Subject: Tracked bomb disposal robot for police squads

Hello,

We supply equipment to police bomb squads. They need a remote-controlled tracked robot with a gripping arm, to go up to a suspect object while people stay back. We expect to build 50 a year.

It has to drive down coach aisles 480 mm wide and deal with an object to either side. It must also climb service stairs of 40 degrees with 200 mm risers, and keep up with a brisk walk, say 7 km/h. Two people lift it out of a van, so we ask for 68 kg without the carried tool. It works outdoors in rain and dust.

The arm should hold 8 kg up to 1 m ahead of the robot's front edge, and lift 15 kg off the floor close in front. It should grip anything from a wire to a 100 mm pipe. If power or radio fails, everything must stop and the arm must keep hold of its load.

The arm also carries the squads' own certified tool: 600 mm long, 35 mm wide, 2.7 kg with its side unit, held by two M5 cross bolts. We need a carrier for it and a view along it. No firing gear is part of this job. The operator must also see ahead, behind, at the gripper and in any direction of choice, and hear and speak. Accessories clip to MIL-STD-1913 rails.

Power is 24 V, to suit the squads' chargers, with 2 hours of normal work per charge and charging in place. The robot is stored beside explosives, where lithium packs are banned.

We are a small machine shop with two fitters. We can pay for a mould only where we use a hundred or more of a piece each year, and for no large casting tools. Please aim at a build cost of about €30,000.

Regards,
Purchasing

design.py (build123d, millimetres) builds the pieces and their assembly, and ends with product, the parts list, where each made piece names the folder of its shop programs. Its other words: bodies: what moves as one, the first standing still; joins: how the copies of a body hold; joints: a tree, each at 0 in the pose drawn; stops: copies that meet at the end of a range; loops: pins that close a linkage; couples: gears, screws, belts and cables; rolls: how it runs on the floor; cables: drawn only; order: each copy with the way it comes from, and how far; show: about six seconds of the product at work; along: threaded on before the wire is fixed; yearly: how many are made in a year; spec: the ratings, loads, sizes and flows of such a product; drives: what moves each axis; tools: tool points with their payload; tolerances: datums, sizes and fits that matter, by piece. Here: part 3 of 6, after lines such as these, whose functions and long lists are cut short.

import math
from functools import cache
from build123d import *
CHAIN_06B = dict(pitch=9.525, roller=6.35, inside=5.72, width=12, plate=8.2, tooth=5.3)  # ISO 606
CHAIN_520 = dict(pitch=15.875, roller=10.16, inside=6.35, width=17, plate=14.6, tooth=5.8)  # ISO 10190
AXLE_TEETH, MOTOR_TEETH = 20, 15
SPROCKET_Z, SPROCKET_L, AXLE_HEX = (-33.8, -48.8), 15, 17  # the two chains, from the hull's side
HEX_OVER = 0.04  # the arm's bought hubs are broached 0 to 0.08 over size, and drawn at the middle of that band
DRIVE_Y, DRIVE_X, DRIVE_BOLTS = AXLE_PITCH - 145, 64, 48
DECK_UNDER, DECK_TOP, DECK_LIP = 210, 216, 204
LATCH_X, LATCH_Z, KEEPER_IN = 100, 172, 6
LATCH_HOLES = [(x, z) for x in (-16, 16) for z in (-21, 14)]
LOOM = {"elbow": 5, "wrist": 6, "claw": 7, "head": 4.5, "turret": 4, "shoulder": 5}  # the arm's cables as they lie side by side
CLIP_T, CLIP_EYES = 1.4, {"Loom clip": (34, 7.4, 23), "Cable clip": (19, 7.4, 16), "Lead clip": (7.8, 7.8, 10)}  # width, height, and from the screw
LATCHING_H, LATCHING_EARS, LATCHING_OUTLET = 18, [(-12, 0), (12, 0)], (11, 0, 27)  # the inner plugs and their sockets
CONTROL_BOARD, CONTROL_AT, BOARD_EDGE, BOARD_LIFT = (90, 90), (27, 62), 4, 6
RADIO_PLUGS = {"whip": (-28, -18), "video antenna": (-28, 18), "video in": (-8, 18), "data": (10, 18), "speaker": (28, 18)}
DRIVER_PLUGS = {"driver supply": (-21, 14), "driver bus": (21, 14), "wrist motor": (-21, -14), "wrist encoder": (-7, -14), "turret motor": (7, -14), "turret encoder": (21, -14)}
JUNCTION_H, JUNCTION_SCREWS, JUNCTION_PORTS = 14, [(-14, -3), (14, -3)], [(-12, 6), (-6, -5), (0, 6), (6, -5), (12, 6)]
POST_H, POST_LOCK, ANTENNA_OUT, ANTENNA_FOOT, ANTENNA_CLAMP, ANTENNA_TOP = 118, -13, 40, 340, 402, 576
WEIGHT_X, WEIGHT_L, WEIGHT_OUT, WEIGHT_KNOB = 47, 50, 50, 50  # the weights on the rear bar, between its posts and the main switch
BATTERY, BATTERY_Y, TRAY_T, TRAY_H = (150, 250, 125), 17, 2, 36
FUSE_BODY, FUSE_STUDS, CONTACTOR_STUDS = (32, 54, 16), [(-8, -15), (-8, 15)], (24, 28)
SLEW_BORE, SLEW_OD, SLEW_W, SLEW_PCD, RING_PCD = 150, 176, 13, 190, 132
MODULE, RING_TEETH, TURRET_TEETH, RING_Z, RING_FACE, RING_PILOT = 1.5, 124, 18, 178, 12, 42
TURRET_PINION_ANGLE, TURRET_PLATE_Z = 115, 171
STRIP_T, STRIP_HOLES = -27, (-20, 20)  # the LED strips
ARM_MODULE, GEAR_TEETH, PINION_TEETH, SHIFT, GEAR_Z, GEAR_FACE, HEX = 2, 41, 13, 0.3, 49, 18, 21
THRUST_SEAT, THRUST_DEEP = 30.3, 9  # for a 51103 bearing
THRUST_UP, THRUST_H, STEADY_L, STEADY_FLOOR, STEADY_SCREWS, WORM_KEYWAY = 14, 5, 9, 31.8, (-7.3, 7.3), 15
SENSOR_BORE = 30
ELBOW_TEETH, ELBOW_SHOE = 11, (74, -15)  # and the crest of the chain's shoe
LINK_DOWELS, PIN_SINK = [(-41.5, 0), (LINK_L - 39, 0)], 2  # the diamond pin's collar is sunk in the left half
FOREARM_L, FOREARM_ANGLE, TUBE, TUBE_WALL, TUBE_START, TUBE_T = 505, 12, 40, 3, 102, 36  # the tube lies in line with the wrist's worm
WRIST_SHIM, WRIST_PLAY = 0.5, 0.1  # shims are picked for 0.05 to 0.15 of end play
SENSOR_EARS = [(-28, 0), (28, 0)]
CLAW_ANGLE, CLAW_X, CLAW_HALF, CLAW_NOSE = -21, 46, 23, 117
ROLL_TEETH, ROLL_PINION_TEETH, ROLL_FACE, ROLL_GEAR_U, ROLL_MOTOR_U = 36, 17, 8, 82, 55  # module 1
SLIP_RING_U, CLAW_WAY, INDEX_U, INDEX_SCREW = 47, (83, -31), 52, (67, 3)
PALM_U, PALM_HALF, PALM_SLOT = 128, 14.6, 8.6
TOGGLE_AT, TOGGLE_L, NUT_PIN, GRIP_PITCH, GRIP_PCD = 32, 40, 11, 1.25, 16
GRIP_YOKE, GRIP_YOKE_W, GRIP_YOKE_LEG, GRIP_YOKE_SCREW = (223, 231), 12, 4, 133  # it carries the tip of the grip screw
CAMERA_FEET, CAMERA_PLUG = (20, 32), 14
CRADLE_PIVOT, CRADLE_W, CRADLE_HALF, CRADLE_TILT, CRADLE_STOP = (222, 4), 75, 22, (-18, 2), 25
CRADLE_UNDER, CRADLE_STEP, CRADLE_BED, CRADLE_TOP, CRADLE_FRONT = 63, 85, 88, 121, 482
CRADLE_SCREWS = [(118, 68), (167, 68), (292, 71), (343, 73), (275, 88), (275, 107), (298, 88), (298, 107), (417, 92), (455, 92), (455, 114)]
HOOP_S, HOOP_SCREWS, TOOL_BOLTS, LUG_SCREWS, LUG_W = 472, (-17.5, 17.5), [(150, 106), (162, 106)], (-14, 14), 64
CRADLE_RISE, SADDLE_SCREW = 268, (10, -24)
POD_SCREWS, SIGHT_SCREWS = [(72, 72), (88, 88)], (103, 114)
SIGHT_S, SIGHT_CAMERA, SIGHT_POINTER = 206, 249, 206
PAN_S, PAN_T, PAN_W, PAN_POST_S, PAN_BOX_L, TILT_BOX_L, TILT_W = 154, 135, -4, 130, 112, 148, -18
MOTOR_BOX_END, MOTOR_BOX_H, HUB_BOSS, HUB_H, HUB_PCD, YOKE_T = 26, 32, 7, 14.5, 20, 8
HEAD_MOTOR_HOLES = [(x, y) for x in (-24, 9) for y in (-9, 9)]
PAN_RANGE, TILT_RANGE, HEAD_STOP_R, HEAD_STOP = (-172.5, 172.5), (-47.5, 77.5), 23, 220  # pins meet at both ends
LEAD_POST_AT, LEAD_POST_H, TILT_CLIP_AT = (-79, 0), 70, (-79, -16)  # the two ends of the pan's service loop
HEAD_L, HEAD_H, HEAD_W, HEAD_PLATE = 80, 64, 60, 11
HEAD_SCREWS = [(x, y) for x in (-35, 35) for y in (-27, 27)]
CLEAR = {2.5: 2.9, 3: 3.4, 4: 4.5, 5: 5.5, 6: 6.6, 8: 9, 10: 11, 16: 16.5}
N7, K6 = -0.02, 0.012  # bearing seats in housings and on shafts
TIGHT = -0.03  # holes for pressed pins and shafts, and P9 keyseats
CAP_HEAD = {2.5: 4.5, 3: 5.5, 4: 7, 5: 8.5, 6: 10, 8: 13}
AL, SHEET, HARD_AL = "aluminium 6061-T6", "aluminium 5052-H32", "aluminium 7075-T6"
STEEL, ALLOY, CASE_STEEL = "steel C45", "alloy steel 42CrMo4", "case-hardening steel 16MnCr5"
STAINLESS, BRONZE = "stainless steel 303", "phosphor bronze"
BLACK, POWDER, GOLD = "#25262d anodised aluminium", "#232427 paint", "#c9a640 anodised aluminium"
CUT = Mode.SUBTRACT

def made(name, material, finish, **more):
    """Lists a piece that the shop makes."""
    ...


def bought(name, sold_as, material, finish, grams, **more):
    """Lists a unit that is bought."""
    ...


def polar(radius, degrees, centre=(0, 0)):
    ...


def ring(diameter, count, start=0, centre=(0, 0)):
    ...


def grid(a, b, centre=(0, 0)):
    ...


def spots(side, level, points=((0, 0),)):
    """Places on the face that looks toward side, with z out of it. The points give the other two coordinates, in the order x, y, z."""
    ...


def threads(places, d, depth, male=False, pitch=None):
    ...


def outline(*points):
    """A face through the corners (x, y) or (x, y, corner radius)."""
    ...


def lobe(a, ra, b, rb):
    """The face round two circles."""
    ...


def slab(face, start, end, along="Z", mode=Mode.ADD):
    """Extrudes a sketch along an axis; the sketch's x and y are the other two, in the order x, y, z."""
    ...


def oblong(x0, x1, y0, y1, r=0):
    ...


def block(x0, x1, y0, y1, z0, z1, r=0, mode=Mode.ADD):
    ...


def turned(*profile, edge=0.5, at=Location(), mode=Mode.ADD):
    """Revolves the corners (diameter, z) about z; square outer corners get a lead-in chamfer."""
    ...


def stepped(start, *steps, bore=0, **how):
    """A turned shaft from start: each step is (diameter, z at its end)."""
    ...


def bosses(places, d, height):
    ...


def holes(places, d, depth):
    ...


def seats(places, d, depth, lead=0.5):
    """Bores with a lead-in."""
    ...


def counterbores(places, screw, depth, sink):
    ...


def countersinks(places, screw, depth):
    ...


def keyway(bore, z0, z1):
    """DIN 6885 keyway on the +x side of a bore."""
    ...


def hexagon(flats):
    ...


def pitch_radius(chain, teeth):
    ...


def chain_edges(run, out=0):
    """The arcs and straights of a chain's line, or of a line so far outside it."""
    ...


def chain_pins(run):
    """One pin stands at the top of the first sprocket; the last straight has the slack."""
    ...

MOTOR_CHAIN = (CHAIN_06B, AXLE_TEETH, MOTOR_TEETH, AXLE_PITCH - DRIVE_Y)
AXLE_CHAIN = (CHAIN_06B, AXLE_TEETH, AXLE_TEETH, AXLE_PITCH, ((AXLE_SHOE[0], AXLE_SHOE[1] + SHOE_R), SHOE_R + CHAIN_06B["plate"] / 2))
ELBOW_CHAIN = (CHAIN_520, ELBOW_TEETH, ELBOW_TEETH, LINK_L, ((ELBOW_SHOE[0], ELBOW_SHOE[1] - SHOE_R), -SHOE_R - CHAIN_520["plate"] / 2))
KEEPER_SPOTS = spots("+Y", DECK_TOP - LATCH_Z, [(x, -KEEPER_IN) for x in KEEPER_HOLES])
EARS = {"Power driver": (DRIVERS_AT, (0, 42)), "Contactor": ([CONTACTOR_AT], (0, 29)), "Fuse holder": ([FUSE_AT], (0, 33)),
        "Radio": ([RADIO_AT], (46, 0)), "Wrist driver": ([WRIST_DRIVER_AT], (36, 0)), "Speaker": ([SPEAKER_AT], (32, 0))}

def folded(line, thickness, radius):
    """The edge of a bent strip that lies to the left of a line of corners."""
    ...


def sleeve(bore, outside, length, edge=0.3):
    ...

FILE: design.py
@made("Cradle lug", AL, BLACK)
def make_cradle_lug():
    top = CRADLE_UNDER - CRADLE_PIVOT[1]
    with BuildPart() as lug:
        slab(outline((-24, -24, 24), (24, -24, 24), (24, top), (-24, top)), 45, 70)
        holes(spots("+Z", 70), CLEAR[16], 25)
        with BuildSketch(Plane.XY.offset(45)):  # the stop pin runs in this slot
            SlotArc(Edge.make_three_point_arc(*[polar(CRADLE_STOP, 90 - a) for a in (CRADLE_TILT[0] + 0.5, 0, CRADLE_TILT[1] - 0.5)]), 6.5)
        extrude(amount=7, mode=CUT)
        holes(spots("+Y", top, [(s, LUG_W) for s in LUG_SCREWS]), 6, 18)
    return lug.part


@made("Cradle spine", AL, BLACK)
def make_cradle_spine():
    inner, cheek = CRADLE_HALF - 4, [(CRADLE_FRONT - 20, CRADLE_HALF), (CRADLE_FRONT - 2, CRADLE_HALF), (CRADLE_FRONT, CRADLE_HALF - 4)]
    with BuildPart() as spine:
        slab(outline((112, CRADLE_UNDER), (350, CRADLE_UNDER), (358, CRADLE_STEP, 7), (CRADLE_FRONT, CRADLE_STEP), (CRADLE_FRONT, CRADLE_TOP),
                     (CRADLE_RISE, CRADLE_TOP), (CRADLE_RISE, CRADLE_BED, 7), (112, CRADLE_BED)), -inner, inner)
        slab(outline(*cheek, *[(s, -w) for s, w in cheek[::-1]]), CRADLE_STEP, CRADLE_TOP, "Y")
        block(306, 446, 98, CRADLE_TOP - 4, -inner, inner, 7, CUT)  # lightening
        for start, end, floor in ((116, 199, CRADLE_UNDER), (245, 347, CRADLE_UNDER), (320, 464, CRADLE_STEP)):  # lightening
            slab(oblong(start, end, 6 - inner, inner - 6, 8.5), floor + 2.5, CRADLE_TOP, "Y", CUT)
        holes(spots("-Y", CRADLE_UNDER, [(126, 0), (254, 0)]), 5, 3)  # drains
        holes(spots("+Z", inner, CRADLE_SCREWS), 4, 2 * inner)
        counterbores(spots("-Y", CRADLE_STEP, [(HOOP_S, w) for w in HOOP_SCREWS]), 4, CRADLE_TOP - CRADLE_STEP, 5)
        counterbores(spots("+Y", CRADLE_BED, [(CRADLE_PIVOT[0] + s, LUG_W - CRADLE_W) for s in LUG_SCREWS]), 6, CRADLE_BED - CRADLE_UNDER, 7)
    return spine.part


@made("Cradle plate", AL, BLACK)
def make_cradle_plate():
    nose = CRADLE_FRONT - 20.3
    with BuildPart() as plate:
        slab(outline((58, CRADLE_UNDER, 3), (350, CRADLE_UNDER), (358, CRADLE_STEP, 7), (nose, CRADLE_STEP), (nose, CRADLE_TOP), (85, CRADLE_TOP, 8)), 0, 4)
        holes(spots("+Z", 4, CRADLE_SCREWS), CLEAR[4], 4)
        holes(spots("+Z", 4, TOOL_BOLTS), CLEAR[5], 4)
        holes(spots("+Z", 4, POD_SCREWS + [(SIGHT_S + 8, t) for t in SIGHT_SCREWS]), 4, 4)
    return plate.part


@made("Tool hoop", AL, BLACK)
def make_tool_hoop():
    with BuildPart() as hoop:
        slab(outline((0, -CRADLE_HALF), (74, -CRADLE_HALF, 20), (74, CRADLE_HALF, 20), (0, CRADLE_HALF), (0, 13.2), (66.5, 13.2, 11), (66.5, -13.2, 11), (0, -13.2)), -9, 9)
        holes(spots("-X", 0, [(w, 0) for w in HOOP_SCREWS]), 4, 14)
    return hoop.part


@made("Camera bracket", AL, BLACK)
def make_camera_bracket():
    side = -CRADLE_HALF
    with BuildPart() as bracket:
        slab(outline((97, side - 8), (200, side - 8, 12), (222, -16, 10), (SIGHT_CAMERA + 18, -16, 12), (SIGHT_CAMERA + 18, 18, 12), (192, 18, 3), (192, side, 5), (97, side)), 0, 16)
        holes(spots("+Z", 16, [(SIGHT_POINTER, 0)]), 19, 16)
        holes(spots("+Z", 16, [(SIGHT_CAMERA, 0)]), 8, 16)
        holes(spots("+Z", 16, ring(22, 2, 0, (SIGHT_CAMERA, 0))), CLEAR[4], 16)
        holes(spots("-Y", side - 8, [(t, 8) for t in SIGHT_SCREWS]), CLEAR[4], 8)
        holes(spots("+Y", 18, [(SIGHT_POINTER, 8)]), 6, 10)
    return bracket.part


@made("Tool camera case", AL, BLACK)
def make_tool_camera_case():
    with BuildPart() as case:
        turned((8, 0), (46, 0), (53, 6), (53, 28), (56, 28), (56, 40), (46, 40), (40.1, 36), (40.1, 22), (36, 22), (36, 8), (8, 8), edge=1)
        holes(spots("-Z", 0, ring(22, 2)), 4, 8)
    return case.part


# ---------------------------------------------------------------- Camera head

@made("Head post", AL, "aluminium")
def make_head_post():
    return sleeve(CLEAR[8], 24, PAN_T - MOTOR_BOX_H - 6 - TUBE_T - TUBE / 2, 0.5)


def box_screws(length):
    return [(x, y) for x in (MOTOR_BOX_END - 4.5, MOTOR_BOX_END - length + 6) for y in (-13, 13)]


PINS_MEET = 2 * math.degrees(math.asin(1.5 / HEAD_STOP_R))
BOX_PIN, PAN_PIN = polar(HEAD_STOP_R, HEAD_STOP), polar(HEAD_STOP_R, HEAD_STOP - 180)
TILT_PINS = [polar(HEAD_STOP_R, HEAD_STOP + 90 + FOREARM_ANGLE - end - math.copysign(PINS_MEET, end)) for end in TILT_RANGE]


def motor_box(length):
    back = MOTOR_BOX_END - length
    with BuildPart() as box:
        block(back, MOTOR_BOX_END, -21, 21, -MOTOR_BOX_H, 0, 5)
        block(back + 14, 17.5, -17.5, 17.5, -MOTOR_BOX_H, -6, 5.2, CUT)
        bosses(spots("+Z", 0), 35, HUB_BOSS)  # its long bush takes a knock off the motor's shaft
        seats(spots("+Z", HUB_BOSS), 14, HUB_BOSS + 6)
        counterbores(spots("+Z", HUB_BOSS, HEAD_MOTOR_HOLES), 3, HUB_BOSS + 6, HUB_BOSS + 3)
        counterbores(spots("+Z", 0, box_screws(length)), 3, MOTOR_BOX_H, 7)
        holes(spots("+Z", 0, [BOX_PIN]), 3 + TIGHT, 6)
    return box.part


PAN_WAY, TILT_WAY = spots("-Z", 0, [(-67, 0)])[0], spots("+Z", 0, [(-80, 0)])[0]  # for the cables
TILT_CLIP = spots("+Y", 21, [TILT_CLIP_AT])[0] * Rot(0, 0, 90)


def motor_box_lid(length):
    with BuildPart() as lid:
        block(MOTOR_BOX_END - length, MOTOR_BOX_END, -21, 21, 0, 6, 5)
        holes(spots("+Z", 6, box_screws(length)), 3, 6)
    return lid.part

@made("Pan box", AL, BLACK)
def make_pan_box():
    with BuildPart() as box:
        add(motor_box(PAN_BOX_L))
        holes(spots("+Z", 0, [LEAD_POST_AT]), 4, 10)
    return box.part


@made("Pan lid", AL, BLACK)
def make_pan_lid():
    with BuildPart() as lid:
        add(motor_box_lid(PAN_BOX_L))
        holes([PAN_WAY], 7, 6)
        countersinks(spots("+Z", 6, [(PAN_POST_S - PAN_S, 0)]), 8, 6)
    return lid.part


@made("Tilt box", AL, BLACK)
def make_tilt_box():
    with BuildPart() as box:
        add(motor_box(TILT_BOX_L))
        holes([TILT_WAY], 7, 6)
        holes([TILT_CLIP], 4, 4)
        holes(spots("-X", MOTOR_BOX_END - TILT_BOX_L, [(0, -8), (0, -24)]), 5, 12)
    return box.part


@made("Tilt lid", AL, BLACK)
def make_tilt_lid():
    return motor_box_lid(TILT_BOX_L)


HUB_SCREW = spots("+X", 12.5, [(0, 11)])  # its tip bears on the flat of the motor's shaft


@made("Head hub", STAINLESS, "stainless steel")
def make_head_hub():
    with BuildPart() as hub:
        stepped(-5, (11.97, HUB_BOSS + 0.2), (30, HUB_H), bore=6)
        holes(spots("+Z", HUB_H, ring(HUB_PCD, 4, 45)), 4, HUB_H - HUB_BOSS)
        holes([HUB_SCREW[0] * Pos(0, 0, 2.5)], 3, 14)
    return hub.part


YOKE_SCREWS = [(0, 8 - TILT_W), (0, 24 - TILT_W)]


@made("Head yoke", AL, BLACK)
def make_head_yoke():
    with BuildPart() as yoke:
        slab(outline((-21, -21, 20), (21, -21, 20), (21, MOTOR_BOX_H + 6 - TILT_W, 3), (-21, MOTOR_BOX_H + 6 - TILT_W, 3)), 0, YOKE_T)
        countersinks(spots("+Z", YOKE_T, ring(HUB_PCD, 4, 45)), 4, YOKE_T)
        holes(spots("+Z", YOKE_T, YOKE_SCREWS), CLEAR[5], YOKE_T)
        holes(spots("+Z", YOKE_T, [PAN_PIN]), 3 + TIGHT, YOKE_T)
    return yoke.part


@made("Head plate", AL, BLACK)
def make_head_plate():
    with BuildPart() as plate:
        block(-HEAD_L / 2, HEAD_L / 2, -HEAD_H / 2, HEAD_H / 2, 0, HEAD_PLATE, 4)
        counterbores(spots("+Z", HEAD_PLATE, ring(HUB_PCD, 4, 45)), 4, HEAD_PLATE, 6)
        countersinks(spots("-Z", 0, HEAD_SCREWS + grid(44, 30)), 3, HEAD_PLATE)
        holes(spots("-Z", 0, TILT_PINS), 3 + TIGHT, 6.5)
        holes(spots("+X", HEAD_L / 2, [(0, HEAD_PLATE / 2)]), 3, 7.5)
    return plate.part


HEAD_WAY = spots("-X", -HEAD_L / 2, [(0, 14)])[0]  # for the cable


@made("Head case", AL, BLACK)
def make_head_case():
    x, y = HEAD_L / 2, HEAD_H / 2
    with BuildPart() as case:
        block(-x, x, -y, y, 0, HEAD_W, 4)
        fillet(case.edges().group_by(Axis.Z)[-1], 3)
        block(3 - x, x - 7, 4 - y, y - 4, 0, HEAD_W - 4, 14, CUT)
        seats(spots("+X", x, [(0, HEAD_W / 2 - 1)]), 48, 5, 2)
        holes(spots("+X", x, [(0, HEAD_W / 2 - 1)]), 38, 12)
        holes([HEAD_WAY], 7, 3)
        holes(spots("-Z", 0, HEAD_SCREWS), 3, 9)
    return case.part


# ---------------------------------------------------------------- Bought units

def gearmotor(d, gearbox, length, boss, shaft, screws, screw):
    """A round gearmotor: its face lies on z = 0, and the encoder sits under the cap at its rear."""
    with BuildPart() as case:
        stepped(-length, (d - 3, 9 - length), (d - 1, -gearbox), (d, 0), (boss, 2), edge=0.4)
        holes(spots("+Z", 2), shaft + 0.1, 12)
        holes(screws, screw, 7)
    return case.part


def output_shaft(d, length, key=0, key_length=0):
    with BuildPart() as shaft:
        stepped(-9.9, (d - 0.02, length), edge=0.4)
        if key:
            block(0, d / 2 + 0.4 * key, 0.02 - key / 2, key / 2 - 0.02, length - key_length - 2, length - 2)
    return shaft.part


DRIVE_MOTOR = "right-angle gear motor 24 V 500 W, 12:1, 250 rpm, 17 N m, with spring brake and encoder"
DRIVE_SPOTS = spots("+Z", 0, grid(DRIVE_BOLTS, DRIVE_BOLTS))


@bought("Track motor", DRIVE_MOTOR, "steel and aluminium", "dark grey paint", 3400, threads=threads(DRIVE_SPOTS, 5, 12))
def make_track_motor():
    with BuildPart() as motor:
        block(-33, 33, -33, 33, -63, 0, 5)
        stepped(30, (63, 152), (58, 180), (44, 188), at=spots("+X", 0, [(0, -32)])[0])
        bosses(spots("+Z", 0), 33.9, 3)
        holes(spots("+Z", 3), 15.1, 13)
        holes(DRIVE_SPOTS, 5, 12)
    return motor.part


@bought("Track motor shaft", DRIVE_MOTOR, STEEL, "steel", 80)
def make_track_motor_shaft():
    return output_shaft(15, 47, 5, 25)


TURRET_MOTOR = "worm gear motor 24 V 45 W, 120:1, 24 rpm, 8 N m, self-locking, with encoder"
TURRET_MOTOR_SPOTS = spots("+Z", 0, ring(36, 3, 90))


@bought("Turret motor", TURRET_MOTOR, "steel and zinc", "zinc steel", 900, threads=threads(TURRET_MOTOR_SPOTS, 4, 10))
def make_turret_motor():
    with BuildPart() as motor:
        stepped(-36, (58, 0), (18, 3))
        stepped(-20, (24, 34), (46, 122), at=spots("+X", 0, [(20, -25)])[0])
        holes(spots("+Z", 3), 10.1, 13)
        holes(TURRET_MOTOR_SPOTS, 4, 10)
    return motor.part


@bought("Turret motor shaft", TURRET_MOTOR, STEEL, "steel", 18)
def make_turret_motor_shaft():
    return output_shaft(10, RING_Z + RING_FACE - TURRET_PLATE_Z, 3, 10)


ARM_MOTOR = "planetary gear motor 42 mm, 24 V 150 W, 36:1, 195 rpm, 5 N m, with spring brake and encoder"
ARM_MOTOR_SPOTS = spots("+Z", 0, ring(35, 4, 45))


@bought("Arm motor", ARM_MOTOR, "steel", "steel", 880, threads=threads(ARM_MOTOR_SPOTS, 4, 7))
def make_arm_motor():
    return gearmotor(42, 46, 122, 22, 10, ARM_MOTOR_SPOTS, 4)


@bought("Arm motor shaft", ARM_MOTOR, STEEL, "steel", 20)
def make_arm_motor_shaft():
    return output_shaft(10, 21, 3, 12)


WRIST_MOTOR = "planetary gear motor 32 mm, 24 V 70 W, 63:1, 125 rpm, 3.7 N m, with spring brake and encoder"
WRIST_MOTOR_SPOTS, WRIST_MOTOR_L = spots("+Z", 0, ring(25, 4)), 135


@bought("Wrist motor", WRIST_MOTOR, "steel", "steel", 490, threads=threads(WRIST_MOTOR_SPOTS, 3, 7))
def make_wrist_motor():
    return gearmotor(32, 43, WRIST_MOTOR_L, 16, 10, WRIST_MOTOR_SPOTS, 3)


@bought("Wrist motor shaft", WRIST_MOTOR, STEEL, "steel", 20)
def make_wrist_motor_shaft():
    return output_shaft(10, 21, 3, 12)


ROLL_MOTOR = "planetary gear motor 25 mm, 24 V 20 W, 231:1, 26 rpm, 5 N m, with encoder"
ROLL_MOTOR_SPOTS = spots("+Z", 0, ring(19, 4, 45))


@bought("Roll motor", ROLL_MOTOR, "steel", "steel", 170, threads=threads(ROLL_MOTOR_SPOTS, 3, 7))
def make_roll_motor():
    return gearmotor(25, 28, 60, 10, 8, ROLL_MOTOR_SPOTS, 3)


@bought("Roll motor shaft", ROLL_MOTOR, STEEL, "steel", 8)
def make_roll_motor_shaft():
    return output_shaft(8, 26, 2, 17)


GRIP_MOTOR = "spindle drive gear motor 20 mm, 24 V 30 W, 400 rpm, 0.5 N m, with thrust bearing, encoder and M8 lead screw with end journal"
GRIP_MOTOR_SPOTS, GRIP_SCREW_L, GRIP_TIP = spots("+Z", 0, ring(GRIP_PCD, 2)), GRIP_YOKE[0] - PALM_U - 0.2, GRIP_YOKE[1] - PALM_U + 0.2


@bought("Grip motor", GRIP_MOTOR, "steel", "steel", 150, threads=threads(GRIP_MOTOR_SPOTS, 2.5, 7))
def make_grip_motor():
    return gearmotor(20, 30, 68, 8.9, 8, GRIP_MOTOR_SPOTS, 2.5)


@bought("Grip screw", GRIP_MOTOR, "stainless steel 420", "stainless steel", 42,
        threads=threads(spots("+Z", GRIP_SCREW_L), 8, GRIP_SCREW_L - 14, True) + threads(spots("+Z", GRIP_TIP + 6), 5, 6, True))
def make_grip_screw():
    with BuildPart() as screw:
        stepped(-9.9, (8, GRIP_SCREW_L), (5.98, GRIP_TIP), (5, GRIP_TIP + 6), edge=0.4)
    return screw.part


HEAD_MOTOR = "worm gear motor 24 V, 10 rpm, 1 N m, 46 x 32, self-locking, with encoder"
HEAD_MOTOR_SPOTS = spots("+Z", 0, HEAD_MOTOR_HOLES)


@bought("Head motor", HEAD_MOTOR, "steel and zinc", "zinc steel", 160, threads=threads(HEAD_MOTOR_SPOTS, 3, 6))
def make_head_motor():
    with BuildPart() as motor:
        block(-31.5, 14.5, -16, 16, -25, 0, 3)
        bosses(spots("-X", -31.5, [(0, -12.5)]), 24.4, 31)
        holes(spots("+Z", 0), 6.1, 10)
        holes(HEAD_MOTOR_SPOTS, 3, 6)
    return motor.part


@bought("Head motor shaft", HEAD_MOTOR, STEEL, "steel", 6)
def make_head_motor_shaft():
    with BuildPart() as shaft:
        add(output_shaft(6, 20))
        block(2.5, 3, -3, 3, 8, 20, mode=CUT)
    return shaft.part


def roller_chain(run):
    chain = run[0]
    outside, inside = [Wire(chain_edges(run, side * chain["plate"] / 2)) for side in (1, -1)]
    with BuildPart() as part:  # the side plates are drawn as two bands
        for side in (-1, 1):
            slab(Face(outside, [inside]), *sorted((side * chain["inside"] / 2, side * chain["width"] / 2)))
        with Locations(*chain_pins(run)):
            Cylinder(chain["roller"] / 2, chain["inside"] + 1)
    return part.part


def sprocket_teeth(chain, teeth):
    """ISO 606 teeth, with a gap on +x."""
    r, seat = pitch_radius(chain, teeth), chain["roller"] / 2 + 0.1
    gap = lobe((r, 0), seat, (r + 2 * seat, 0), 1.9 * seat)
    with BuildSketch(mode=Mode.PRIVATE) as plate:
        Circle(r + 0.55 * seat)
        add([Rot(0, 0, 360 * k / teeth) * gap for k in range(teeth)], mode=CUT)
    slab(plate.face(), -chain["tooth"] / 2, chain["tooth"] / 2)


def sprocket_screw(radius):
    return spots("+Y", radius, [(0, 8.8)])


def hubbed_sprocket(teeth, hub, length):
    sprocket_teeth(CHAIN_06B, teeth)
    stepped(0, (hub, length - CHAIN_06B["tooth"] / 2))
    holes(sprocket_screw(hub / 2), 5, hub / 2)


@bought("Axle sprocket", "sprocket 06B-1, 20 teeth, hexagon bore 17", STEEL, "blackened steel", 165, threads=threads(sprocket_screw(19), 5, 10.5))
def make_axle_sprocket():
    with BuildPart() as sprocket:
        hubbed_sprocket(AXLE_TEETH, 38, SPROCKET_L)
        slab(hexagon(AXLE_HEX), -SPROCKET_L, SPROCKET_L, mode=CUT)
    return sprocket.part


@bought("Motor sprocket", "sprocket 06B-1, 15 teeth, bore 15, keyway 5, hub 32 x 28", STEEL, "blackened steel", 165, threads=threads(sprocket_screw(16), 5, 8.5))
def make_motor_sprocket():
    with BuildPart() as sprocket:
        hubbed_sprocket(MOTOR_TEETH, 32, 28)
        holes(spots("+Z", 28), 15, 32)
        keyway(15, -4, 28)
    return sprocket.part


@bought("Elbow sprocket", "hardened sprocket for 520 chain, 11 teeth, hexagon bore 21", STEEL, "blackened steel", 120)
def make_elbow_sprocket():
    with BuildPart() as sprocket:
        sprocket_teeth(CHAIN_520, ELBOW_TEETH)
        stepped(-8.8, (34, 8.8))
        slab(hexagon(HEX + HEX_OVER), -9, 9, mode=CUT)
    return sprocket.part


@bought("Motor chain", "roller chain 06B-1, 48 pitches", "steel", "steel", 187)
def make_motor_chain():
    return roller_chain(MOTOR_CHAIN)


@bought("Axle chain", "roller chain 06B-1, 88 pitches", "steel", "steel", 343)
def make_axle_chain():
    return roller_chain(AXLE_CHAIN)


@bought("Elbow chain", "roller chain 520, pre-stretched, 35 kN, 64 pitches", "steel", "steel", 840)
def make_elbow_chain():
    return roller_chain(ELBOW_CHAIN)


SLEWING = "thin section bearing 150 x 176 x 13, four-point, 23 kN, sealed"


def slewing_ring(edge, side):
    pitch = (SLEW_BORE + SLEW_OD) / 2 + 0.1 * side
    with BuildPart() as race:  # the row of balls is drawn as a ridge
        turned((edge, 0), (pitch + side, 0), (pitch + side, 4), (pitch + 5, SLEW_W / 2), (pitch + side, SLEW_W - 4), (pitch + side, SLEW_W), (edge, SLEW_W), edge=0.3)
    return race.part


@bought("Slewing outer ring", SLEWING, "bearing steel", "ground steel", 240)
def make_slewing_outer_ring():
    return slewing_ring(SLEW_OD, 0.2)


@bought("Slewing inner ring", SLEWING, "bearing steel", "ground steel", 225)
def make_slewing_inner_ring():
    return slewing_ring(SLEW_BORE, -0.2)


@bought("Thrust bearing", "thrust ball bearing F8-16M, 8 x 16 x 5, 4.9 kN", "bearing steel", "ground steel", 4)
def make_thrust_bearing():
    return sleeve(8, 16, THRUST_H)  # washers and balls are drawn as one ring


@bought("Large thrust bearing", "thrust ball bearing 51103, 17 x 30 x 9, 21 kN", "bearing steel", "ground steel", 26)
def make_large_thrust_bearing():
    return sleeve(17 + 2 * K6, 30, THRUST_DEEP)  # washers and balls are drawn as one ring


# Wrapped bushes are sold oversize for an H7 bore; they are drawn as pressed in
@bought("Shaft bush", "wrapped bush 20 x 23 x 6, PTFE-lined bronze", BRONZE, "bronze", 5)
def make_shaft_bush():
    return sleeve(20.03, 23, 6)


@bought("Small bush", "wrapped bush 12 x 14 x 6, PTFE-lined bronze", BRONZE, "bronze", 2)
def make_small_bush():
    return sleeve(12.03, 14, 6)


@bought("Head bush", "wrapped bush 12 x 14 x 12, PTFE-lined bronze", BRONZE, "bronze", 4)
def make_head_bush():
    return sleeve(12.03, 14, 12)


@bought("Wrist bush", "wrapped bush 8 x 10 x 8, PTFE-lined bronze", BRONZE, "bronze", 2)
def make_wrist_bush():
    return sleeve(8.03, 10, 8)


@bought("Tip bush", "wrapped bush 6 x 8 x 8, PTFE-lined bronze", BRONZE, "bronze", 1.5)
def make_tip_bush():
    return sleeve(6.03, 8, 8)


@bought("Pinion pin", "hardened pull dowel ISO 8735 6 x 35, with M4 thread", "hardened shaft steel", "ground steel", 7)
def make_pinion_pin():
    with BuildPart() as pin:  # shut in by the claw's nose; the 830 N on the teeth at a stall bend it with 200 MPa
        stepped(ROLL_GEAR_U, (6, CLAW_NOSE))
        holes(spots("+Z", CLAW_NOSE), 4, 6)
    return pin.part


@bought("Diamond pin", "hardened diamond locating pin 5 x 28, with a collar of 7, shank 12 long", "hardened shaft steel", "steel", 3.5)
def make_diamond_pin():
    with BuildPart() as pin:  # its two lands locate across the link and leave 0.15 each way along it; its collar is caught between the halves
        stepped(0, (5, 14 - PIN_SINK), (7, 13.7), (3, 15), (4.99, 28))
        slab(oblong(-4, 4, -4, 4) - outline((-1.9, 0), (0, -2.9), (1.9, 0), (0, 2.9)), 14.5, 28, mode=CUT)
    return pin.part


@bought("Wrist shim", "shim ring DIN 988 15 x 21 x 0.5", "steel", "steel", 0.7)
def make_wrist_shim():
    return sleeve(15.1, 21, WRIST_SHIM, 0)  # or 0.3 to 0.7, as the measured stack asks


@bought("Flanged bush", "flanged bush 12 x 14 x 9, PTFE-lined bronze", BRONZE, "bronze", 4)
def make_flanged_bush():
    with BuildPart() as bush:
        stepped(-8, (14, 0), (20, 0.95), bore=12.03, edge=0.2)
    return bush.part


ANGLE_SENSOR = "hollow-shaft absolute angle sensor 5 V, bore 30, sealed"


@bought("Angle sensor", ANGLE_SENSOR, "PA6 and FR4", "#50525a plastic", 12)
def make_angle_sensor():
    with BuildPart() as sensor:
        stepped(0, (40, 8))
        slab(lobe(SENSOR_EARS[0], 4.5, SENSOR_EARS[1], 4.5), 0, 2)
        holes(spots("+Z", 8), 34.2, 8)
        holes(spots("+Z", 2, SENSOR_EARS), CLEAR[3], 2)
    return sensor.part


@bought("Angle sensor rotor", ANGLE_SENSOR, "aluminium", "aluminium", 5)
def make_angle_sensor_rotor():
    with BuildPart() as rotor:
        stepped(1, (34, 8), bore=SENSOR_BORE, edge=0.3)
    return rotor.part


SLIP_RING, SLIP_RING_FOOT = "capsule slip ring 12.5 mm, 12 ways, 2 A", spots("+Y", 19.5, [(0, -6)])


@bought("Slip ring", SLIP_RING, "aluminium", "black plastic", 10, threads=threads(SLIP_RING_FOOT, 3, 9))
def make_slip_ring():
    with BuildPart() as stator:
        stepped(-20, (12.5, 0))
        block(-4, 4, 0, 19.5, -10, -2)
        holes(spots("+Z", 0), 8.1, 8)
        holes(SLIP_RING_FOOT, 3, 9)
    return stator.part


@bought("Slip ring rotor", SLIP_RING, "aluminium", "black plastic", 2)
def make_slip_ring_rotor():
    with BuildPart() as rotor:
        stepped(-7.9, (7.95, 8))
    return rotor.part


@bought("Index switch", "Hall switch 5 V in a flat case", "PA6", "black plastic", 2, threads=threads(spots("+Z", 0), 3, 5.5))
def make_index_switch():
    with BuildPart() as switch:
        block(INDEX_U - INDEX_SCREW[0] - 3, 3, -6, 3, -5.5, 0, 1)
        holes(spots("+Z", 0), 3, 5.5)
    return switch.part


@bought("Axle seal", "shaft seal DIN 3760 A 25 x 42 x 7", "rubber NBR", "black rubber", 12)
def make_axle_seal():
    with BuildPart() as seal:
        turned((42, 0), (42, 7), (27.5, 7), (25, 2), (27.5, 0.8), (30, 0.8), (30, 5), (39, 5), (39, 0), edge=0.3)
    return seal.part


@bought("Circlip", "shaft circlip DIN 471 20 x 1.2, groove 19 x 1.3", "spring steel", "blackened steel", 1.3)
def make_circlip():
    inner, back, lug, wide, gap, eye = 9.5, 2.6, 4, 4, 3.6, 2
    across = (gap + wide) / 2
    with BuildPart() as clip:
        with BuildSketch() as flat:
            with Locations((0, 0.2 * back)):
                Circle(inner + 0.8 * back)
            with Locations((-across, -0.6 * inner), (across, -0.6 * inner)):
                Rectangle(wide, inner + lug, align=(Align.CENTER, Align.MAX))
            Circle(inner + lug, mode=Mode.INTERSECT)
            Circle(inner, mode=CUT)
            Rectangle(gap, inner + 2 * lug, align=(Align.CENTER, Align.MAX), mode=CUT)
            fillet(flat.vertices(), 0.15 * back)
            down = math.sqrt((inner + lug - eye) ** 2 - across ** 2)
            with Locations((-across, -down), (across, -down)):
                Circle(eye / 2, mode=CUT)
        extrude(amount=1.2)
    return clip.part


@bought("Pivot washer", "conical spring washer DIN 6796 M16, stainless", "stainless spring steel 301", "stainless steel", 30)
def make_pivot_washer():
    return sleeve(17, 39, 4, 1)  # drawn pressed flat


@bought("Linch pin", "linch pin 4.5 x 32 with spring clip", "zinc steel", "brass", 5)
def make_linch_pin():
    with BuildPart() as pin:
        stepped(-17, (4.5, 10), (4.6, 17))
        block(-4, 4, -2.3, 2.3, 10, 17, 1)
    return pin.part


@bought("Lug screw", "flanged button head screw ISO 7380-2 M6 x 18, stainless", "stainless steel 304", "stainless steel", 5, threads=threads(spots("+Z", 0), 6, 18, True))
def make_lug_screw():
    with BuildPart() as screw:
        turned((0, -18), (6, -18), (6, 0), (13.6, 0), (13.6, 1.2), (10.5, 1.2), (6, 3.3), (0, 3.3))
        slab(hexagon(4), 0.8, 3.3, mode=CUT)
    return screw.part


@bought("Dog screw", "dog point set screw ISO 4028 M5 x 6, 45H", ALLOY, "blackened steel", 0.6, threads=threads(spots("+Z", 0), 5, 4.5, True))
def make_dog_screw():
    with BuildPart() as screw:
        stepped(-6, (3.5, -4.5), (5, 0), edge=0.1)
        slab(hexagon(2.5), -2, 0, mode=CUT)
    return screw.part


@bought("Latch", "toggle latch 105 x 42, stainless, 1600 N", "stainless steel 304", "stainless steel", 120)
def make_latch():
    hook = DECK_LIP + 5 - LATCH_Z
    with BuildPart() as latch:  # drawn shut, past its dead centre
        block(-21, 21, -28, 24, 0, 2, 3)
        block(-9, 9, -12, 12, 2, 14)
        slab(outline((-60, 15), (-60, 19, 1), (-10, 21, 4), (-8, 10), (-30, 9, 6), (-52, 15)), -9, 9, "X")  # lever
        bosses(spots("+X", -11.5, [(2, 13)]), 9, 23)
        for side in (-1, 1):  # links
            block(*sorted((side * 7, side * 10.5)), 0, hook + 2, 11, 17)
        slab(outline((20, 13), (20, 19, 2), (hook + 7, 19, 6), (hook + 7, 6.5), (hook, 6.5), (hook, 13)), -8, 8, "X")  # hook
        holes(spots("+Z", 2, LATCH_HOLES), CLEAR[4], 2)
    return latch.part


@bought("Latch keeper", "angle keeper 42 wide for a toggle latch, stainless", "stainless steel 304", "stainless steel", 28)
def make_latch_keeper():
    top, hook = DECK_TOP - LATCH_Z, DECK_LIP + 5 - LATCH_Z
    with BuildPart() as keeper:
        slab(outline((top, -12), (top + 2, -12), (top + 2, 5.5, 3), (26, 5.5), (26, 3.5), (top, 3.5, 1)), -21, 21, "X")
        block(-8, 8, hook - 4, hook, 5, 10.5)
        for place in spots("+Z", 5.5, [(x, hook) for x in (-16, 16)]):  # rivet heads
            turned((0, 0), (5, 0), (3, 1), (0, 1), at=place, edge=0)
        holes([p * Pos(0, 0, 2) for p in KEEPER_SPOTS], CLEAR[4], 2)
    return keeper.part


@bought("Tow loop", "eye bolt M6 x 14, stainless", "stainless steel 304", "stainless steel", 25, threads=threads(spots("+Z", 0), 6, 14, True))
def make_tow_loop():
    with BuildPart() as loop:
        stepped(-14, (6, 0), (13, 4), (8, 8))
        with Locations((0, 0, 20.5)):
            Torus(13.5, 2.8, rotation=(0, 90, 90))
    return loop.part


RING_CAMERA = "colour camera 12 V 0.25 A with LED ring, 40 mm, IP67"


@bought("Ring camera", RING_CAMERA, "aluminium and glass", "aluminium", 45)
def make_ring_camera():
    with BuildPart() as camera:
        turned((0, 0), (40, 0), (40, 14), (37, 14), (37, 11), (0, 11))
        for place in spots("+Z", 11, ring(28, 12)):
            stepped(-1, (5, 2.8), at=place, edge=0.8)
    return camera.part


@bought("Ring camera lens", RING_CAMERA, "glass", "#15161c plastic", 5)
def make_ring_camera_lens():
    with BuildPart() as lens:
        turned((0, 11), (18, 11), (18, 15), (14, 15), (9, 13), (0, 14))
    return lens.part


CAMERA_SPOTS = spots("-Y", 0, [(x, 0) for x in CAMERA_FEET])


@bought("Box camera", "colour camera 12 V 0.2 A with LEDs, 70 x 40 x 30, IP67, with screwed plug", "aluminium and glass", BLACK, 110, threads=threads(CAMERA_SPOTS, 4, 9))
def make_box_camera():
    with BuildPart() as camera:
        slab(oblong(0, 40, -15, 15, 2), 0, 70, "X")
        slab(oblong(3, 37, -12.5, 12.5, 2), 68, 70, "X", CUT)
        turned((0, 0), (16, 0), (16, 3), (12, 3), (8, 1), (0, 1), at=spots("+X", 68, [(20, 0)])[0])
        bosses(spots("+X", 68, grid(25, 17, (20, 0))), 5, 2)
        stepped(-1, (14, 9), (9, CAMERA_PLUG), at=spots("-X", 0, [(20, 0)])[0])
        holes(CAMERA_SPOTS, 4, 9)
    return camera.part


ZOOM_SPOTS = spots("-Z", 0, grid(44, 30))


@bought("Zoom camera", "block camera 12 V 0.3 A, 10 x zoom", "steel and glass", "#3a3b40 plastic", 150, threads=threads(ZOOM_SPOTS, 3, 7))
def make_zoom_camera():
    with BuildPart() as camera:
        block(-30, 26, -20, 20, 0, 50, 3)
        turned((0, 0), (34, 0), (34, 6.5), (29, 6.5), (18, 2), (0, 4), at=spots("+X", 26, [(0, HEAD_W / 2 - 1)])[0])
        holes(ZOOM_SPOTS, 3, 7)
    return camera.part


@bought("Head window", "glass disc 47.8 x 2", "glass", "clear", 9)
def make_head_window():
    return sleeve(0, 47.8, 2)


@bought("LED strip", "LED bar 12 V 1.5 W, five white LEDs, IP67", "aluminium and PC", "aluminium", 8)
def make_led_strip():
    with BuildPart() as strip:
        slab(lobe((-20, 0), 4.5, (20, 0), 4.5), 0, 4)
        for place in spots("+Z", 4, [(6.5 * k, 0) for k in range(-2, 3)]):
            turned((0, 0), (5.6, 0), (5.6, 2), (4, 4), (0, 4.6), at=place, edge=0)
        holes(spots("+Z", 4, [(x, 0) for x in STRIP_HOLES]), CLEAR[3], 4)
    return strip.part


@bought("Head lamp", "LED bar 12 V 1.5 W, eight white LEDs, IP67", "aluminium and PC", "aluminium", 8)
def make_head_lamp():
    with BuildPart() as lamp:
        block(-30, 30, -4.5, 4.5, 0, 3, 1)
        for place in spots("+Z", 3, [(side * (7 + 6 * k), 0) for side in (-1, 1) for k in range(4)]):
            turned((0, 0), (5.6, 0), (5.6, 1), (4, 2.4), (0, 3), at=place, edge=0)
        holes(spots("+Z", 3), CLEAR[3], 3)
    return lamp.part


@bought("Pointer", "laser pointer module 5 V, class 2, 19 mm", "aluminium", BLACK, 60)
def make_pointer():
    with BuildPart() as pointer:
        stepped(-16, (18.95, 0), (24, 28), (19, 84), (21, 96))
        holes(spots("+Z", 96), 7, 2)
    return pointer.part


@bought("Carried tool", "inert solid dummy of the certified tool that the cradle carries", "filled polyurethane", "#4d4f50 paint", 2600, prop=True)
def make_carried_tool():
    along = lambda t: spots("+X", 0, [(t, 0)])[0]
    with BuildPart() as tool:  # only its outline and weight
        slab(outline((88, CRADLE_BED), (CRADLE_RISE - 8, CRADLE_BED), (CRADLE_RISE - 8, CRADLE_TOP), (458, CRADLE_TOP), (458, 164, 8), (296, 168), (288, 180), (112, 180, 20), (88, 150, 10)), -17.5, 17.5)
        chamfer(tool.edges().filter_by(lambda e: e.center().Y > 150 and abs(e.center().Z) > 17), 4)
        slab(outline((100, 112), (62, 112, 10), (48, 62, 20), (18, 14, 6), (56, 2, 6), (82, 58, 20), (100, 70)), -14, 14)
        stepped(280, (22, 606), at=along(176), edge=1.5)
        stepped(450, (26, 572), (32, 600), at=along(145), edge=3)
        block(572, 592, 184, 201, -7, 7, 2)
        block(120, 200, 179, 187, -10, 10)
        for side in (-1, 1):  # panels on the fore-end, and ribs on the grip
            block(322, 436, 130, 156, *sorted((side * 16.7, side * 17.5)), 5, CUT)
            for t in range(16, 56, 9):
                slab(outline((10, t + 10), (90, t - 12), (90, t - 10), (10, t + 12)), *sorted((side * 13.2, side * 14)), mode=CUT)
        slab(lobe((135, 12), 7, (135, 31), 9), 90, 93, "X")  # eye and loop for a sling
        holes(spots("+X", 93, [(135, 31)]), 9, 3)
        slab(lobe((145, 0), 17, (126, 0), 12) + oblong(113, 125, -19, 19, 4) - oblong(116, 120, -15, 15, 1.5), 485, 488, "X")
        holes(spots("+Z", 17.5, TOOL_BOLTS), CLEAR[5], 35)
    return tool.part


@bought("Tool pod", "inert solid dummy of the certified tool's side unit", "filled polyurethane", BLACK, 120, prop=True)
def make_tool_pod():
    with BuildPart() as pod:  # only its outline
        slab(outline((52, 60, 8), (100, 62, 8), (104, 98, 8), (62, 98, 8)), 0, 20)
        slab(lobe((66, 72), 9, (30, 48), 7), 6, 20)
        counterbores(spots("+Z", 20, POD_SCREWS), 4, 20, 4)
        bosses(spots("+Z", 20, [(61, 66), (94, 68), (97, 92), (68, 92)]), 5, 1)  # its cover's screws
    return pod.part


@bought("Battery", "sealed lead-acid battery pack 24 V 18 Ah with keyed plug and two lifting straps", "lead and ABS", "#1c1c1e plastic", 11000)
def make_battery():
    with BuildPart() as pack:
        block(-BATTERY[0] / 2, BATTERY[0] / 2, -BATTERY[1] / 2, BATTERY[1] / 2, 0, BATTERY[2], 5)
        fillet(pack.edges().group_by(Axis.Z)[-1], 3)
        block(14, 50, 90, 118, BATTERY[2], BATTERY[2] + 14, 2)
        strap = folded([(y, BATTERY[2] + z) for y, z in ((-82, -2), (-55, 20), (55, 20), (82, -2))], 2, 15)
        for x in (-40, 40):
            slab(strap, x - 12.5, x + 12.5, "X")
    return pack.part


def cased_unit(name, width, length, height, terminals):
    """A case on two ears, with plugs or terminals on top."""
    x, y = EARS[name][1]
    with BuildPart() as unit:
        block(-width / 2, width / 2, -length / 2, length / 2, 0, height, 3)
        slab(lobe((-x, -y), 6, (x, y), 6), 0, 2)
        bosses(spots("+Z", height, terminals), 7, 4)
        holes(spots("+Z", 2, [(-x, -y), (x, y)]), CLEAR[4], 2)
    return unit.part


@bought("Power driver", "dual motor driver 24 V, 2 x 32 A (64 A peak), with keyed plug-in terminals, encoder inputs and serial port", "aluminium and FR4", "#30323a anodised aluminium", 130)
def make_power_driver():
    return cased_unit("Power driver", 56, 72, 18, [(x, y) for x in (-18, 0, 18) for y in (-28, 28)])


@bought("Wrist driver", "dual motor driver 24 V, 2 x 7.5 A (15 A peak), with set current limits, encoder inputs and serial port", "aluminium and FR4", "#30323a anodised aluminium", 60)
def make_wrist_driver():
    return cased_unit("Wrist driver", 60, 44, 16, [(x, -y) for x, y in DRIVER_PLUGS.values()])  # for wrist and turret; the hatch is its heat sink


@bought("Contactor", "DC contactor 24 V coil, 100 A", "PA6 and copper", "black plastic", 160)
def make_contactor():
    return cased_unit("Contactor", 44, 46, 20, grid(*CONTACTOR_STUDS))


FUSE_TABS = dict(zip(("7.5 A", "15 A", "15 A feed", "5 A"), [place for k in (-1, 1) for place in spots("+Y" if k > 0 else "-Y", k * FUSE_BODY[1] / 2, [(-10, 11), (10, 11)])]))


@bought("Fuse holder", "fuse holder 32 V with a MIDI fuse 70 A and blade fuses 15 A, 7.5 A and 5 A", "PA6 and copper", "black plastic", 60)
def make_fuse_holder():
    top, x = FUSE_BODY[2], FUSE_STUDS[0][0]
    with BuildPart() as holder:  # the thin leads come in at its ends, so every fuse lifts straight out
        add(cased_unit("Fuse holder", *FUSE_BODY, FUSE_STUDS))
        bosses(FUSE_TABS.values(), 7, 2)
        block(x - 6, x + 6, -8, 8, top, top + 8, 1)
        for y in (-11, 0, 11):
            block(2.5, 13.5, y - 2, y + 2, top, top + 9, 0.5)
    return holder.part


@bought("Radio", "data and video radio 12 V 0.8 A with five-way video switch and two-way audio", "aluminium and FR4", "aluminium", 220)
def make_radio():
    return cased_unit("Radio", 80, 56, 18, [(x, -y) for x, y in RADIO_PLUGS.values()])


@bought("Speaker", "cased loudspeaker 8 ohm 5 W, IP65", "ABS", "black plastic", 180)
def make_speaker():
    with BuildPart() as speaker:
        add(cased_unit("Speaker", 52, 38, 70, [(0, 0)]))
        holes(spots("+Y", 19, ring(16, 6, 0, (0, 38)) + ring(32, 12, 0, (0, 38))), 4, 2)
    return speaker.part


@bought("Microphone", "sealed microphone 5 V with hollow M8 stud", "stainless steel 304", "stainless steel", 35, threads=threads(spots("+Z", 0), 8, 12, True))
def make_microphone():
    with BuildPart() as microphone:
        stepped(-12, (8, 1))
        block(-7, 5, -7, 7, 0, 13, 1)
        slab(Pos(0, 8) * hexagon(13), 5, 17, "X")
    return microphone.part


@bought("Stop switch", "emergency stop switch, 16 mm, 2 NC, 3 A, sealed, twist release", "PA6", "#38393d plastic", 45, threads=threads(spots("+Z", 0), 16, 14, True, 1.5))
def make_stop_switch():
    with BuildPart() as switch:
        stepped(-26, (13, -14), (16, 0), (30, 8), (38, 12), (36, 28), edge=0)
        fillet(switch.edges().group_by(Axis.Z)[-1], 4)
    return switch.part


@bought("Main switch", "rotary on-off switch, 16 mm, 24 V 6 A, sealed", "PA6 and brass", "#38393d plastic", 25, threads=threads(spots("+Z", 0), 16, 16, True, 1.5))
def make_main_switch():
    with BuildPart() as switch:
        stepped(-26, (13, -16), (16, 0), (22, 5))
        block(-2.5, 2.5, -10, 10, 5, 13, 2)
    return switch.part


@bought("Charge socket", "keyed charging socket, 16 mm, 24 V 10 A, with sealing cap", "nickel-plated brass", "chrome", 25, threads=threads(spots("+Z", 0), 16, 12, True, 1.5))
def make_charge_socket():
    with BuildPart() as socket:
        stepped(-14, (12, -12), (16, 0), (22, 2), (16, 4), (20, 11))
    return socket.part


@bought("Harness socket", "circular panel socket M16, 19 ways of 3 A, keyed, IP67", "nickel-plated zinc", "chrome", 12, threads=threads(spots("+Z", 0), 16, 5, True, 0.75) + threads(spots("+Z", 8), 16, 6, True, 0.75))
def make_harness_socket():
    with BuildPart() as socket:  # its contacts are left out
        stepped(-8, (12, -5), (16, 0), (20, 2), (16, 8))
    return socket.part


PLUG_OUTLET = (26, 0, 22)


@bought("Harness plug", "angled circular plug M16, 19 ways of 3 A, keyed, IP67", "PA6 and zinc", "black plastic", 22, threads=threads(spots("-Z", 2), 16, 7, pitch=0.75))
def make_harness_plug():
    with BuildPart() as plug:  # its union nut is drawn as one with it
        stepped(2, (19.5, 13), (16, 31), edge=1)
        stepped(0, (13, 18), (10, PLUG_OUTLET[0]), at=spots("+X", 0, [PLUG_OUTLET[1:]])[0])
        holes(spots("-Z", 2), 16, 7)
    return plug.part


PORT_SPOTS, LEAD_PLUG_L = spots("+Z", JUNCTION_H, JUNCTION_PORTS), 16


@bought("Junction box", "junction box with five keyed M8 sockets and a moulded trunk cable, IP67", "PA6 and brass", "black plastic", 22, threads=threads(PORT_SPOTS, 8, 7, pitch=1))
def make_junction_box():
    with BuildPart() as box:
        block(-19, 19, -13, 13, 0, JUNCTION_H, 2)
        holes(PORT_SPOTS, 8, 7)
        holes(spots("+Z", JUNCTION_H, JUNCTION_SCREWS), CLEAR[3], JUNCTION_H)
    return box.part


@bought("Lead plug", "circular plug M8, keyed, IP67", "PA6 and brass", "black plastic", 3, threads=threads(spots("+Z", 0), 8, 6, True, 1))
def make_lead_plug():
    with BuildPart() as plug:
        stepped(-6, (8, 0), (8.8, 10), (6, LEAD_PLUG_L), edge=0.3)
    return plug.part


LEAD_SOCKET_H = 8


@bought("Lead socket", "circular panel socket M8, keyed, with M12 x 1.5 stud, IP67", "nickel-plated brass", "chrome", 8,
        threads=threads(spots("+Z", 0), 12, 8, True) + threads(spots("+Z", LEAD_SOCKET_H), 8, 7, pitch=1))
def make_lead_socket():
    with BuildPart() as socket:
        stepped(-8, (12, LEAD_SOCKET_H))
        slab(hexagon(15), 0, 4)
        holes(spots("+Z", LEAD_SOCKET_H), 8, 7)
    return socket.part


def keyed_nose(play=0):
    x, y = 6.4 + play, 4.4 + play
    return outline((-x, -y), (x - 2.5, -y), (x, 2.5 - y), (x, y), (-x, y))


@bought("Latching socket", "flanged socket, 8 ways of 7 A, keyed", "PA6", "white plastic", 4)
def make_latching_socket():
    with BuildPart() as socket:
        block(-7.5, 7.5, -5.5, 5.5, 0, LATCHING_H, 0.5)
        slab(lobe(LATCHING_EARS[0], 4, LATCHING_EARS[1], 4), 0, 2)
        slab(keyed_nose(0.1), LATCHING_H - 8, LATCHING_H, mode=CUT)
        block(-2.5, 2.5, 0, 5.5, LATCHING_H - 5.5, LATCHING_H - 2.9, mode=CUT)  # for the plug's catch
        holes(spots("+Z", 2, LATCHING_EARS), CLEAR[3], 2)
    return socket.part


@bought("Latching plug", "angled plug with a catch, 8 ways of 7 A, keyed", "PA6", "white plastic", 4)
def make_latching_plug():
    with BuildPart() as plug:
        block(-7.5, 7.5, -5.5, 5.5, LATCHING_H, LATCHING_OUTLET[2] + 4, 0.5)
        bosses(spots("+X", 0, [LATCHING_OUTLET[1:]]), 7, LATCHING_OUTLET[0])
        slab(keyed_nose(), LATCHING_H - 7.8, LATCHING_H)
        slab(Pos(4, LATCHING_H - 3) * outline((0, -3.5), (0.9, 0), (0, 0)), -2, 2, "X")
    return plug.part


@bought("Breather", "membrane vent M12 x 1.5, IP68", "PA6 and PTFE", "black plastic", 3, threads=threads(spots("+Z", 0), 12, 6, True))
def make_breather():
    with BuildPart() as breather:  # for what the lead-acid pack gives off
        stepped(-6, (12, 0), (15, 7))
        slab(hexagon(16), 0, 4)
    return breather.part


@bought("Battery buffer", "rubber buffer 30 x 25 with M6 stud, 130 N/mm", "rubber NR", "black rubber", 30, threads=threads(spots("+Z", 0), 6, 8, True))
def make_battery_buffer():
    with BuildPart() as buffer:  # squeezed by a tenth, it holds the battery down with three times its weight
        stepped(-8, (6, 0), (30, 25), edge=0.8)
    return buffer.part


def knob(stud):
    with BuildPart() as part:
        stepped(-stud, (6, 0), (13, 16))
        slab(lobe((-14, 0), 4.5, (14, 0), 4.5), 9, 21)
        fillet(part.edges().group_by(Axis.Z)[-1], 2.5)
    return part.part

@bought("Wing knob", "wing knob M6 x 25", "PA6 and steel", "#2e2f33 plastic", 14, threads=threads(spots("+Z", 0), 6, 25, True))
def make_wing_knob():
    return knob(25)


@bought("Short knob", "wing knob M6 x 16", "PA6 and steel", "#2e2f33 plastic", 12, threads=threads(spots("+Z", 0), 6, 16, True))
def make_short_knob():
    return knob(16)


@bought("Mast knob", "wing knob M6 x 16, white", "PA6 and steel", "white plastic", 12, threads=threads(spots("+Z", 0), 6, 16, True))
def make_mast_knob():
    return knob(16)


@bought("Weight knob", "wing knob M6 x 50", "PA6 and steel", "#2e2f33 plastic", 20, threads=threads(spots("+Z", 0), 6, WEIGHT_KNOB, True))
def make_weight_knob():
    return knob(WEIGHT_KNOB)


@bought("Thumb screw", "knurled thumb screw M6 x 12, head 18", "PA6 and steel", "#2e2f33 plastic", 11, threads=threads(spots("+Z", 0), 6, 12, True))
def make_thumb_screw():
    with BuildPart() as screw:
        turned((0, -12), (6, -12), (6, 0), (12, 0), (12, 6), (18, 12), (18, 16), (0, 16))
    return screw.part


ANTENNA = "video antenna, 50 ohm, with N plug"


@bought("Antenna", ANTENNA, "glass fibre", "#1e1f24 plastic", 110)
def make_antenna():
    return sleeve(0, 26, ANTENNA_TOP - ANTENNA_CLAMP, 1)


@bought("Antenna plug", ANTENNA, "nickel-plated brass", "chrome", 40)
def make_antenna_plug():
    with BuildPart() as plug:
        stepped(-46, (6, -36), (12, -26), (16, -14), (12, 0))
    return plug.part


@bought("Whip antenna", "data antenna, 50 ohm, with M10 foot", "glass fibre", "#8f9ac0 plastic", 150, threads=threads(spots("+Z", 0), 10, 8, True))
def make_whip_antenna():
    with BuildPart() as whip:
        turned((0, -8), (10, -8), (10, 0), (22, 0), (22, 228), (16, 245), (13, 245), (12, 380), (0, 380))
    return whip.part


@bought("Bumper", "rubber buffer 18 x 15 with M5 stud", "steel and NR", "#3c3d40 plastic", 9, threads=threads(spots("+Z", 0), 5, 8, True))
def make_bumper():
    with BuildPart() as bumper:
        stepped(-8, (5, 0), (18, 15), edge=0.8)
        holes(spots("+Z", 15), 8, 4)
    return bumper.part


def clip(name, screw):
    width, height, out = CLIP_EYES[name]
    eye = lambda wall: oblong(-out - width / 2 - wall, -out + width / 2 + wall, CLIP_T - wall, CLIP_T + height + wall, height / 2 + wall)
    with BuildPart() as part:  # drawn shut, without its hinge and catch
        block(-5, 5, -out, 5, 0, CLIP_T)
        slab(eye(CLIP_T - 0.1), -5, 5, "X")
        slab(eye(0.1), -5, 5, "X", CUT)
        holes(spots("+Z", CLIP_T), CLEAR[screw], CLIP_T)
    return part.part


@bought("Loom clip", "hinged flat cable clip, eye 34 x 7, for an M4 screw", "PA6", "black plastic", 2)
def make_loom_clip():
    return clip("Loom clip", 4)


@bought("Cable clip", "hinged flat cable clip, eye 19 x 7, rubber-lined steel, for an M5 screw", "zinc steel", "blackened steel", 6)
def make_cable_clip():
    return clip("Cable clip", 5)


@bought("Lead clip", "hinged cable clip, eye 8, rubber-lined steel, for an M4 screw", "zinc steel", "zinc steel", 3)
def make_lead_clip():
    return clip("Lead clip", 4)


@bought("Lead post", "hexagon spacer M4 x 70, male and female, stainless", STAINLESS, "stainless steel", 23,
        threads=threads(spots("+Z", 0), 4, 8, True) + threads(spots("+Z", LEAD_POST_H), 4, 8))
def make_lead_post():
    with BuildPart() as post:  # keeps the pan's service loop above the yoke and the cradle
        stepped(-8, (4, 1), edge=0.4)
        slab(hexagon(7), 0, LEAD_POST_H)
        holes(spots("+Z", LEAD_POST_H), 4, 8)
    return post.part


@bought("Small grommet", "rubber grommet, push-in, 7 mm, bore 5", "rubber EPDM", "black rubber", 0.2)
def make_small_grommet():
    with BuildPart() as grommet:
        stepped(-6, (7, 0), (10, 1.5), bore=5, edge=0.2)
    return grommet.part


@bought("Claw grommet", "rubber grommet, push-in, 10 mm, bore 7", "rubber EPDM", "black rubber", 0.4)
def make_claw_grommet():
    with BuildPart() as grommet:
        stepped(-3.5, (10, 0), (14, 1.5), bore=7.2, edge=0.2)
    return grommet.part


@bought("Large grommet", "rubber grommet, push-in, 30 mm, bore 26", "rubber EPDM", "black rubber", 5)
def make_large_grommet():
    with BuildPart() as grommet:
        stepped(-6, (30, 0), (36, 2), bore=26)
    return grommet.part


def lanes(*names):
    """How far each of these cables lies from the middle of their row."""
    widths = [LOOM[name] + 0.3 for name in names]
    return {name: sum(widths[:k]) + (widths[k] - sum(widths)) / 2 for k, name in enumerate(names)}


HULL_LANES, ARM_LANES = lanes(*LOOM), lanes("head", "claw", "wrist")


@bought("Turret grommet", "slit rubber membrane grommet, push-in, 30 mm", "rubber EPDM", "black rubber", 5)
def make_turret_grommet():
    with BuildPart() as grommet:  # it is laid round the three harnesses and the lamps' leads once their plugs have passed the bore
        add(make_large_grommet())
        stepped(-6, (28, -4), edge=0)
        for x, y, d in (*[(x, 0, LOOM[name]) for name, x in ARM_LANES.items()], (-5.5, -8, 2), (5.5, -8, 2)):
            holes(spots("+Z", -4, [(x, y)]), d, 2)
    return grommet.part


@bought("Board spacer", "nylon spacer 3.2 x 6 x 6", "PA6", "white plastic", 0.2)
def make_board_spacer():
    return sleeve(3.2, 6, BOARD_LIFT, 0)


@bought("Motor pillar", "aluminium spacer 5.3 x 14 x 34", AL, "aluminium", 11)
def make_motor_pillar():
    return sleeve(5.3, 14, DECK_UNDER - TURRET_PLATE_Z - 5)


# ---------------------------------------------------------------- Standard parts

NORMS = {"Cap screw": "ISO4762", "Button screw": "ISO7380", "Countersunk screw": "ISO10642", "Set screw": "ISO4026", "Bolt": "ISO4017",
         "Lock nut": "ISO10511", "Thin nut": "ISO4035", "Washer": "ISO7089", "Gland": "GLAND", "Dome nut": "DIN1587", "Stud": "ROD", "Magnet": "MAGNET",
         "Inner ring": "BEARING", "Outer ring": "BEARING"}
PINS = {"Key": ("parallel key DIN 6885 A", STEEL), "Dowel": ("hardened dowel pin ISO 8734 A", "hardened shaft steel")}
BEARINGS = {6004: (20, 27, 42, 12), 6005: (25, 32, 47, 12), 6804: (20, 23.8, 32, 7), 6805: (25, 28.8, 37, 7), 6902: (15, 19.2, 28, 7), 6903: (17, 21.2, 30, 7)}
NUTS = {4: (7, 3.2), 5: (8, 4.7), 6: (10, 5.2), 10: (16, 5), 12: (18, 6), 16: (24, 8)}
WASHERS = {5: (5.3, 10, 1), 6: (6.4, 12, 1.6), 20: (21, 37, 3)}
LOCK_NUT_H, BOLT_HEAD = {4: 5, 5: 6.2, 6: 7}, {5: 3.5, 16: 10}
BUTTON_HEAD = {3: 5.7, 4: 7.6, 5: 9.5, 6: 10.5}


@cache
def standard(name):
    """A standard part by its name, such as Cap screw M4x12."""
    kind, size = name.rsplit(" ", 1)
    d, *more = [float(n) for n in size.lstrip("M").split("x")]
    length = more[-1] if more else 0
    with BuildPart() as part:
        if kind == "Cap screw":
            stepped(-length, (d, 0), (CAP_HEAD[d], d), edge=0.1 * d)
            slab(hexagon(0.8 * d), 0.45 * d, d, mode=CUT)
        elif kind == "Button screw":
            head = BUTTON_HEAD[d]
            turned((0, -length), (d, -length), (d, 0), (head, 0), (head, 0.1 * d), (0.8 * head, 0.35 * d), (0.45 * head, 0.55 * d), (0, 0.55 * d), edge=0.1 * d)
            slab(hexagon(0.6 * d), 0.2 * d, d, mode=CUT)
        elif kind == "Countersunk screw":
            turned((0, -length), (d, -length), (d, -0.62 * d), (2.24 * d, 0), (0, 0), edge=0.1 * d)
            slab(hexagon(0.6 * d), -0.44 * d, 0, mode=CUT)
        elif kind == "Set screw":
            stepped(-length, (d, 0), edge=0.1 * d)
            slab(hexagon(0.5 * d), -0.4 * length, 0, mode=CUT)
        elif kind == "Bolt":
            stepped(-length, (d, 1))
            slab(hexagon(NUTS[d][0]), 0, BOLT_HEAD[d])
        elif kind == "Stud":
            stepped(-length, (d, 0))
        elif kind in ("Dowel", "Magnet"):
            stepped(0, (d, length), edge=min(0.5, 0.1 * length))
        elif kind == "Dome nut":
            slab(hexagon(NUTS[d][0]), 0, 0.8 * d)
            revolve(Plane.XZ * outline((0, 1), (0.76 * d, 1), (0.76 * d, 2 * d, 0.72 * d), (0, 2 * d)), Axis.Z)
            holes(spots("-Z", 0), d, 1.2 * d)
        elif kind in ("Lock nut", "Thin nut"):
            slab(hexagon(NUTS[d][0]), 0, NUTS[d][1] if kind == "Lock nut" else d / 2)
            if kind == "Lock nut":
                stepped(1, (0.94 * NUTS[d][0], LOCK_NUT_H[d]))
            holes(spots("-Z", 0), d, 2 * d)
        elif kind == "Washer":
            add(sleeve(*WASHERS[d], 0))
        elif kind == "Gland":
            turned((7, -8), (12, -8), (12, 5.5), (16.7, 5.5), (16.7, 16), (12, 22), (7, 22))
            slab(hexagon(15) - hexagon(10), 0, 3.5)
        elif kind == "Key":  # its seat is at x = 0
            slab(lobe((0, (d - length) / 2), d / 2, (0, (length - d) / 2), d / 2), 0, d, "X")
        else:
            bore, race, outside, width = BEARINGS[d]
            add(sleeve(bore, race, width, 0) if kind == "Inner ring" else sleeve(race + 0.6, outside, width))
    return part.part


# ---------------------------------------------------------------- Where each copy goes, in the order of assembly

PLACES, BODIES, JOINS, JOINTS, COUPLES, LOOPS, STOPS = {}, {"hull": []}, [], [], [], [], []
UP, DOWN, FORE, AFT = (0, 0, 1), (0, 0, -1), (1, 0, 0), (-1, 0, 0)


def point(frame, *at):
    return [round(v, 3) for v in (frame * Pos(*at)).position] if at else [round(v, 3) for v in frame.position]


def heading(frame, way=UP):
    return [round(v, 6) for v in (frame * Pos(*way)).position - frame.position]
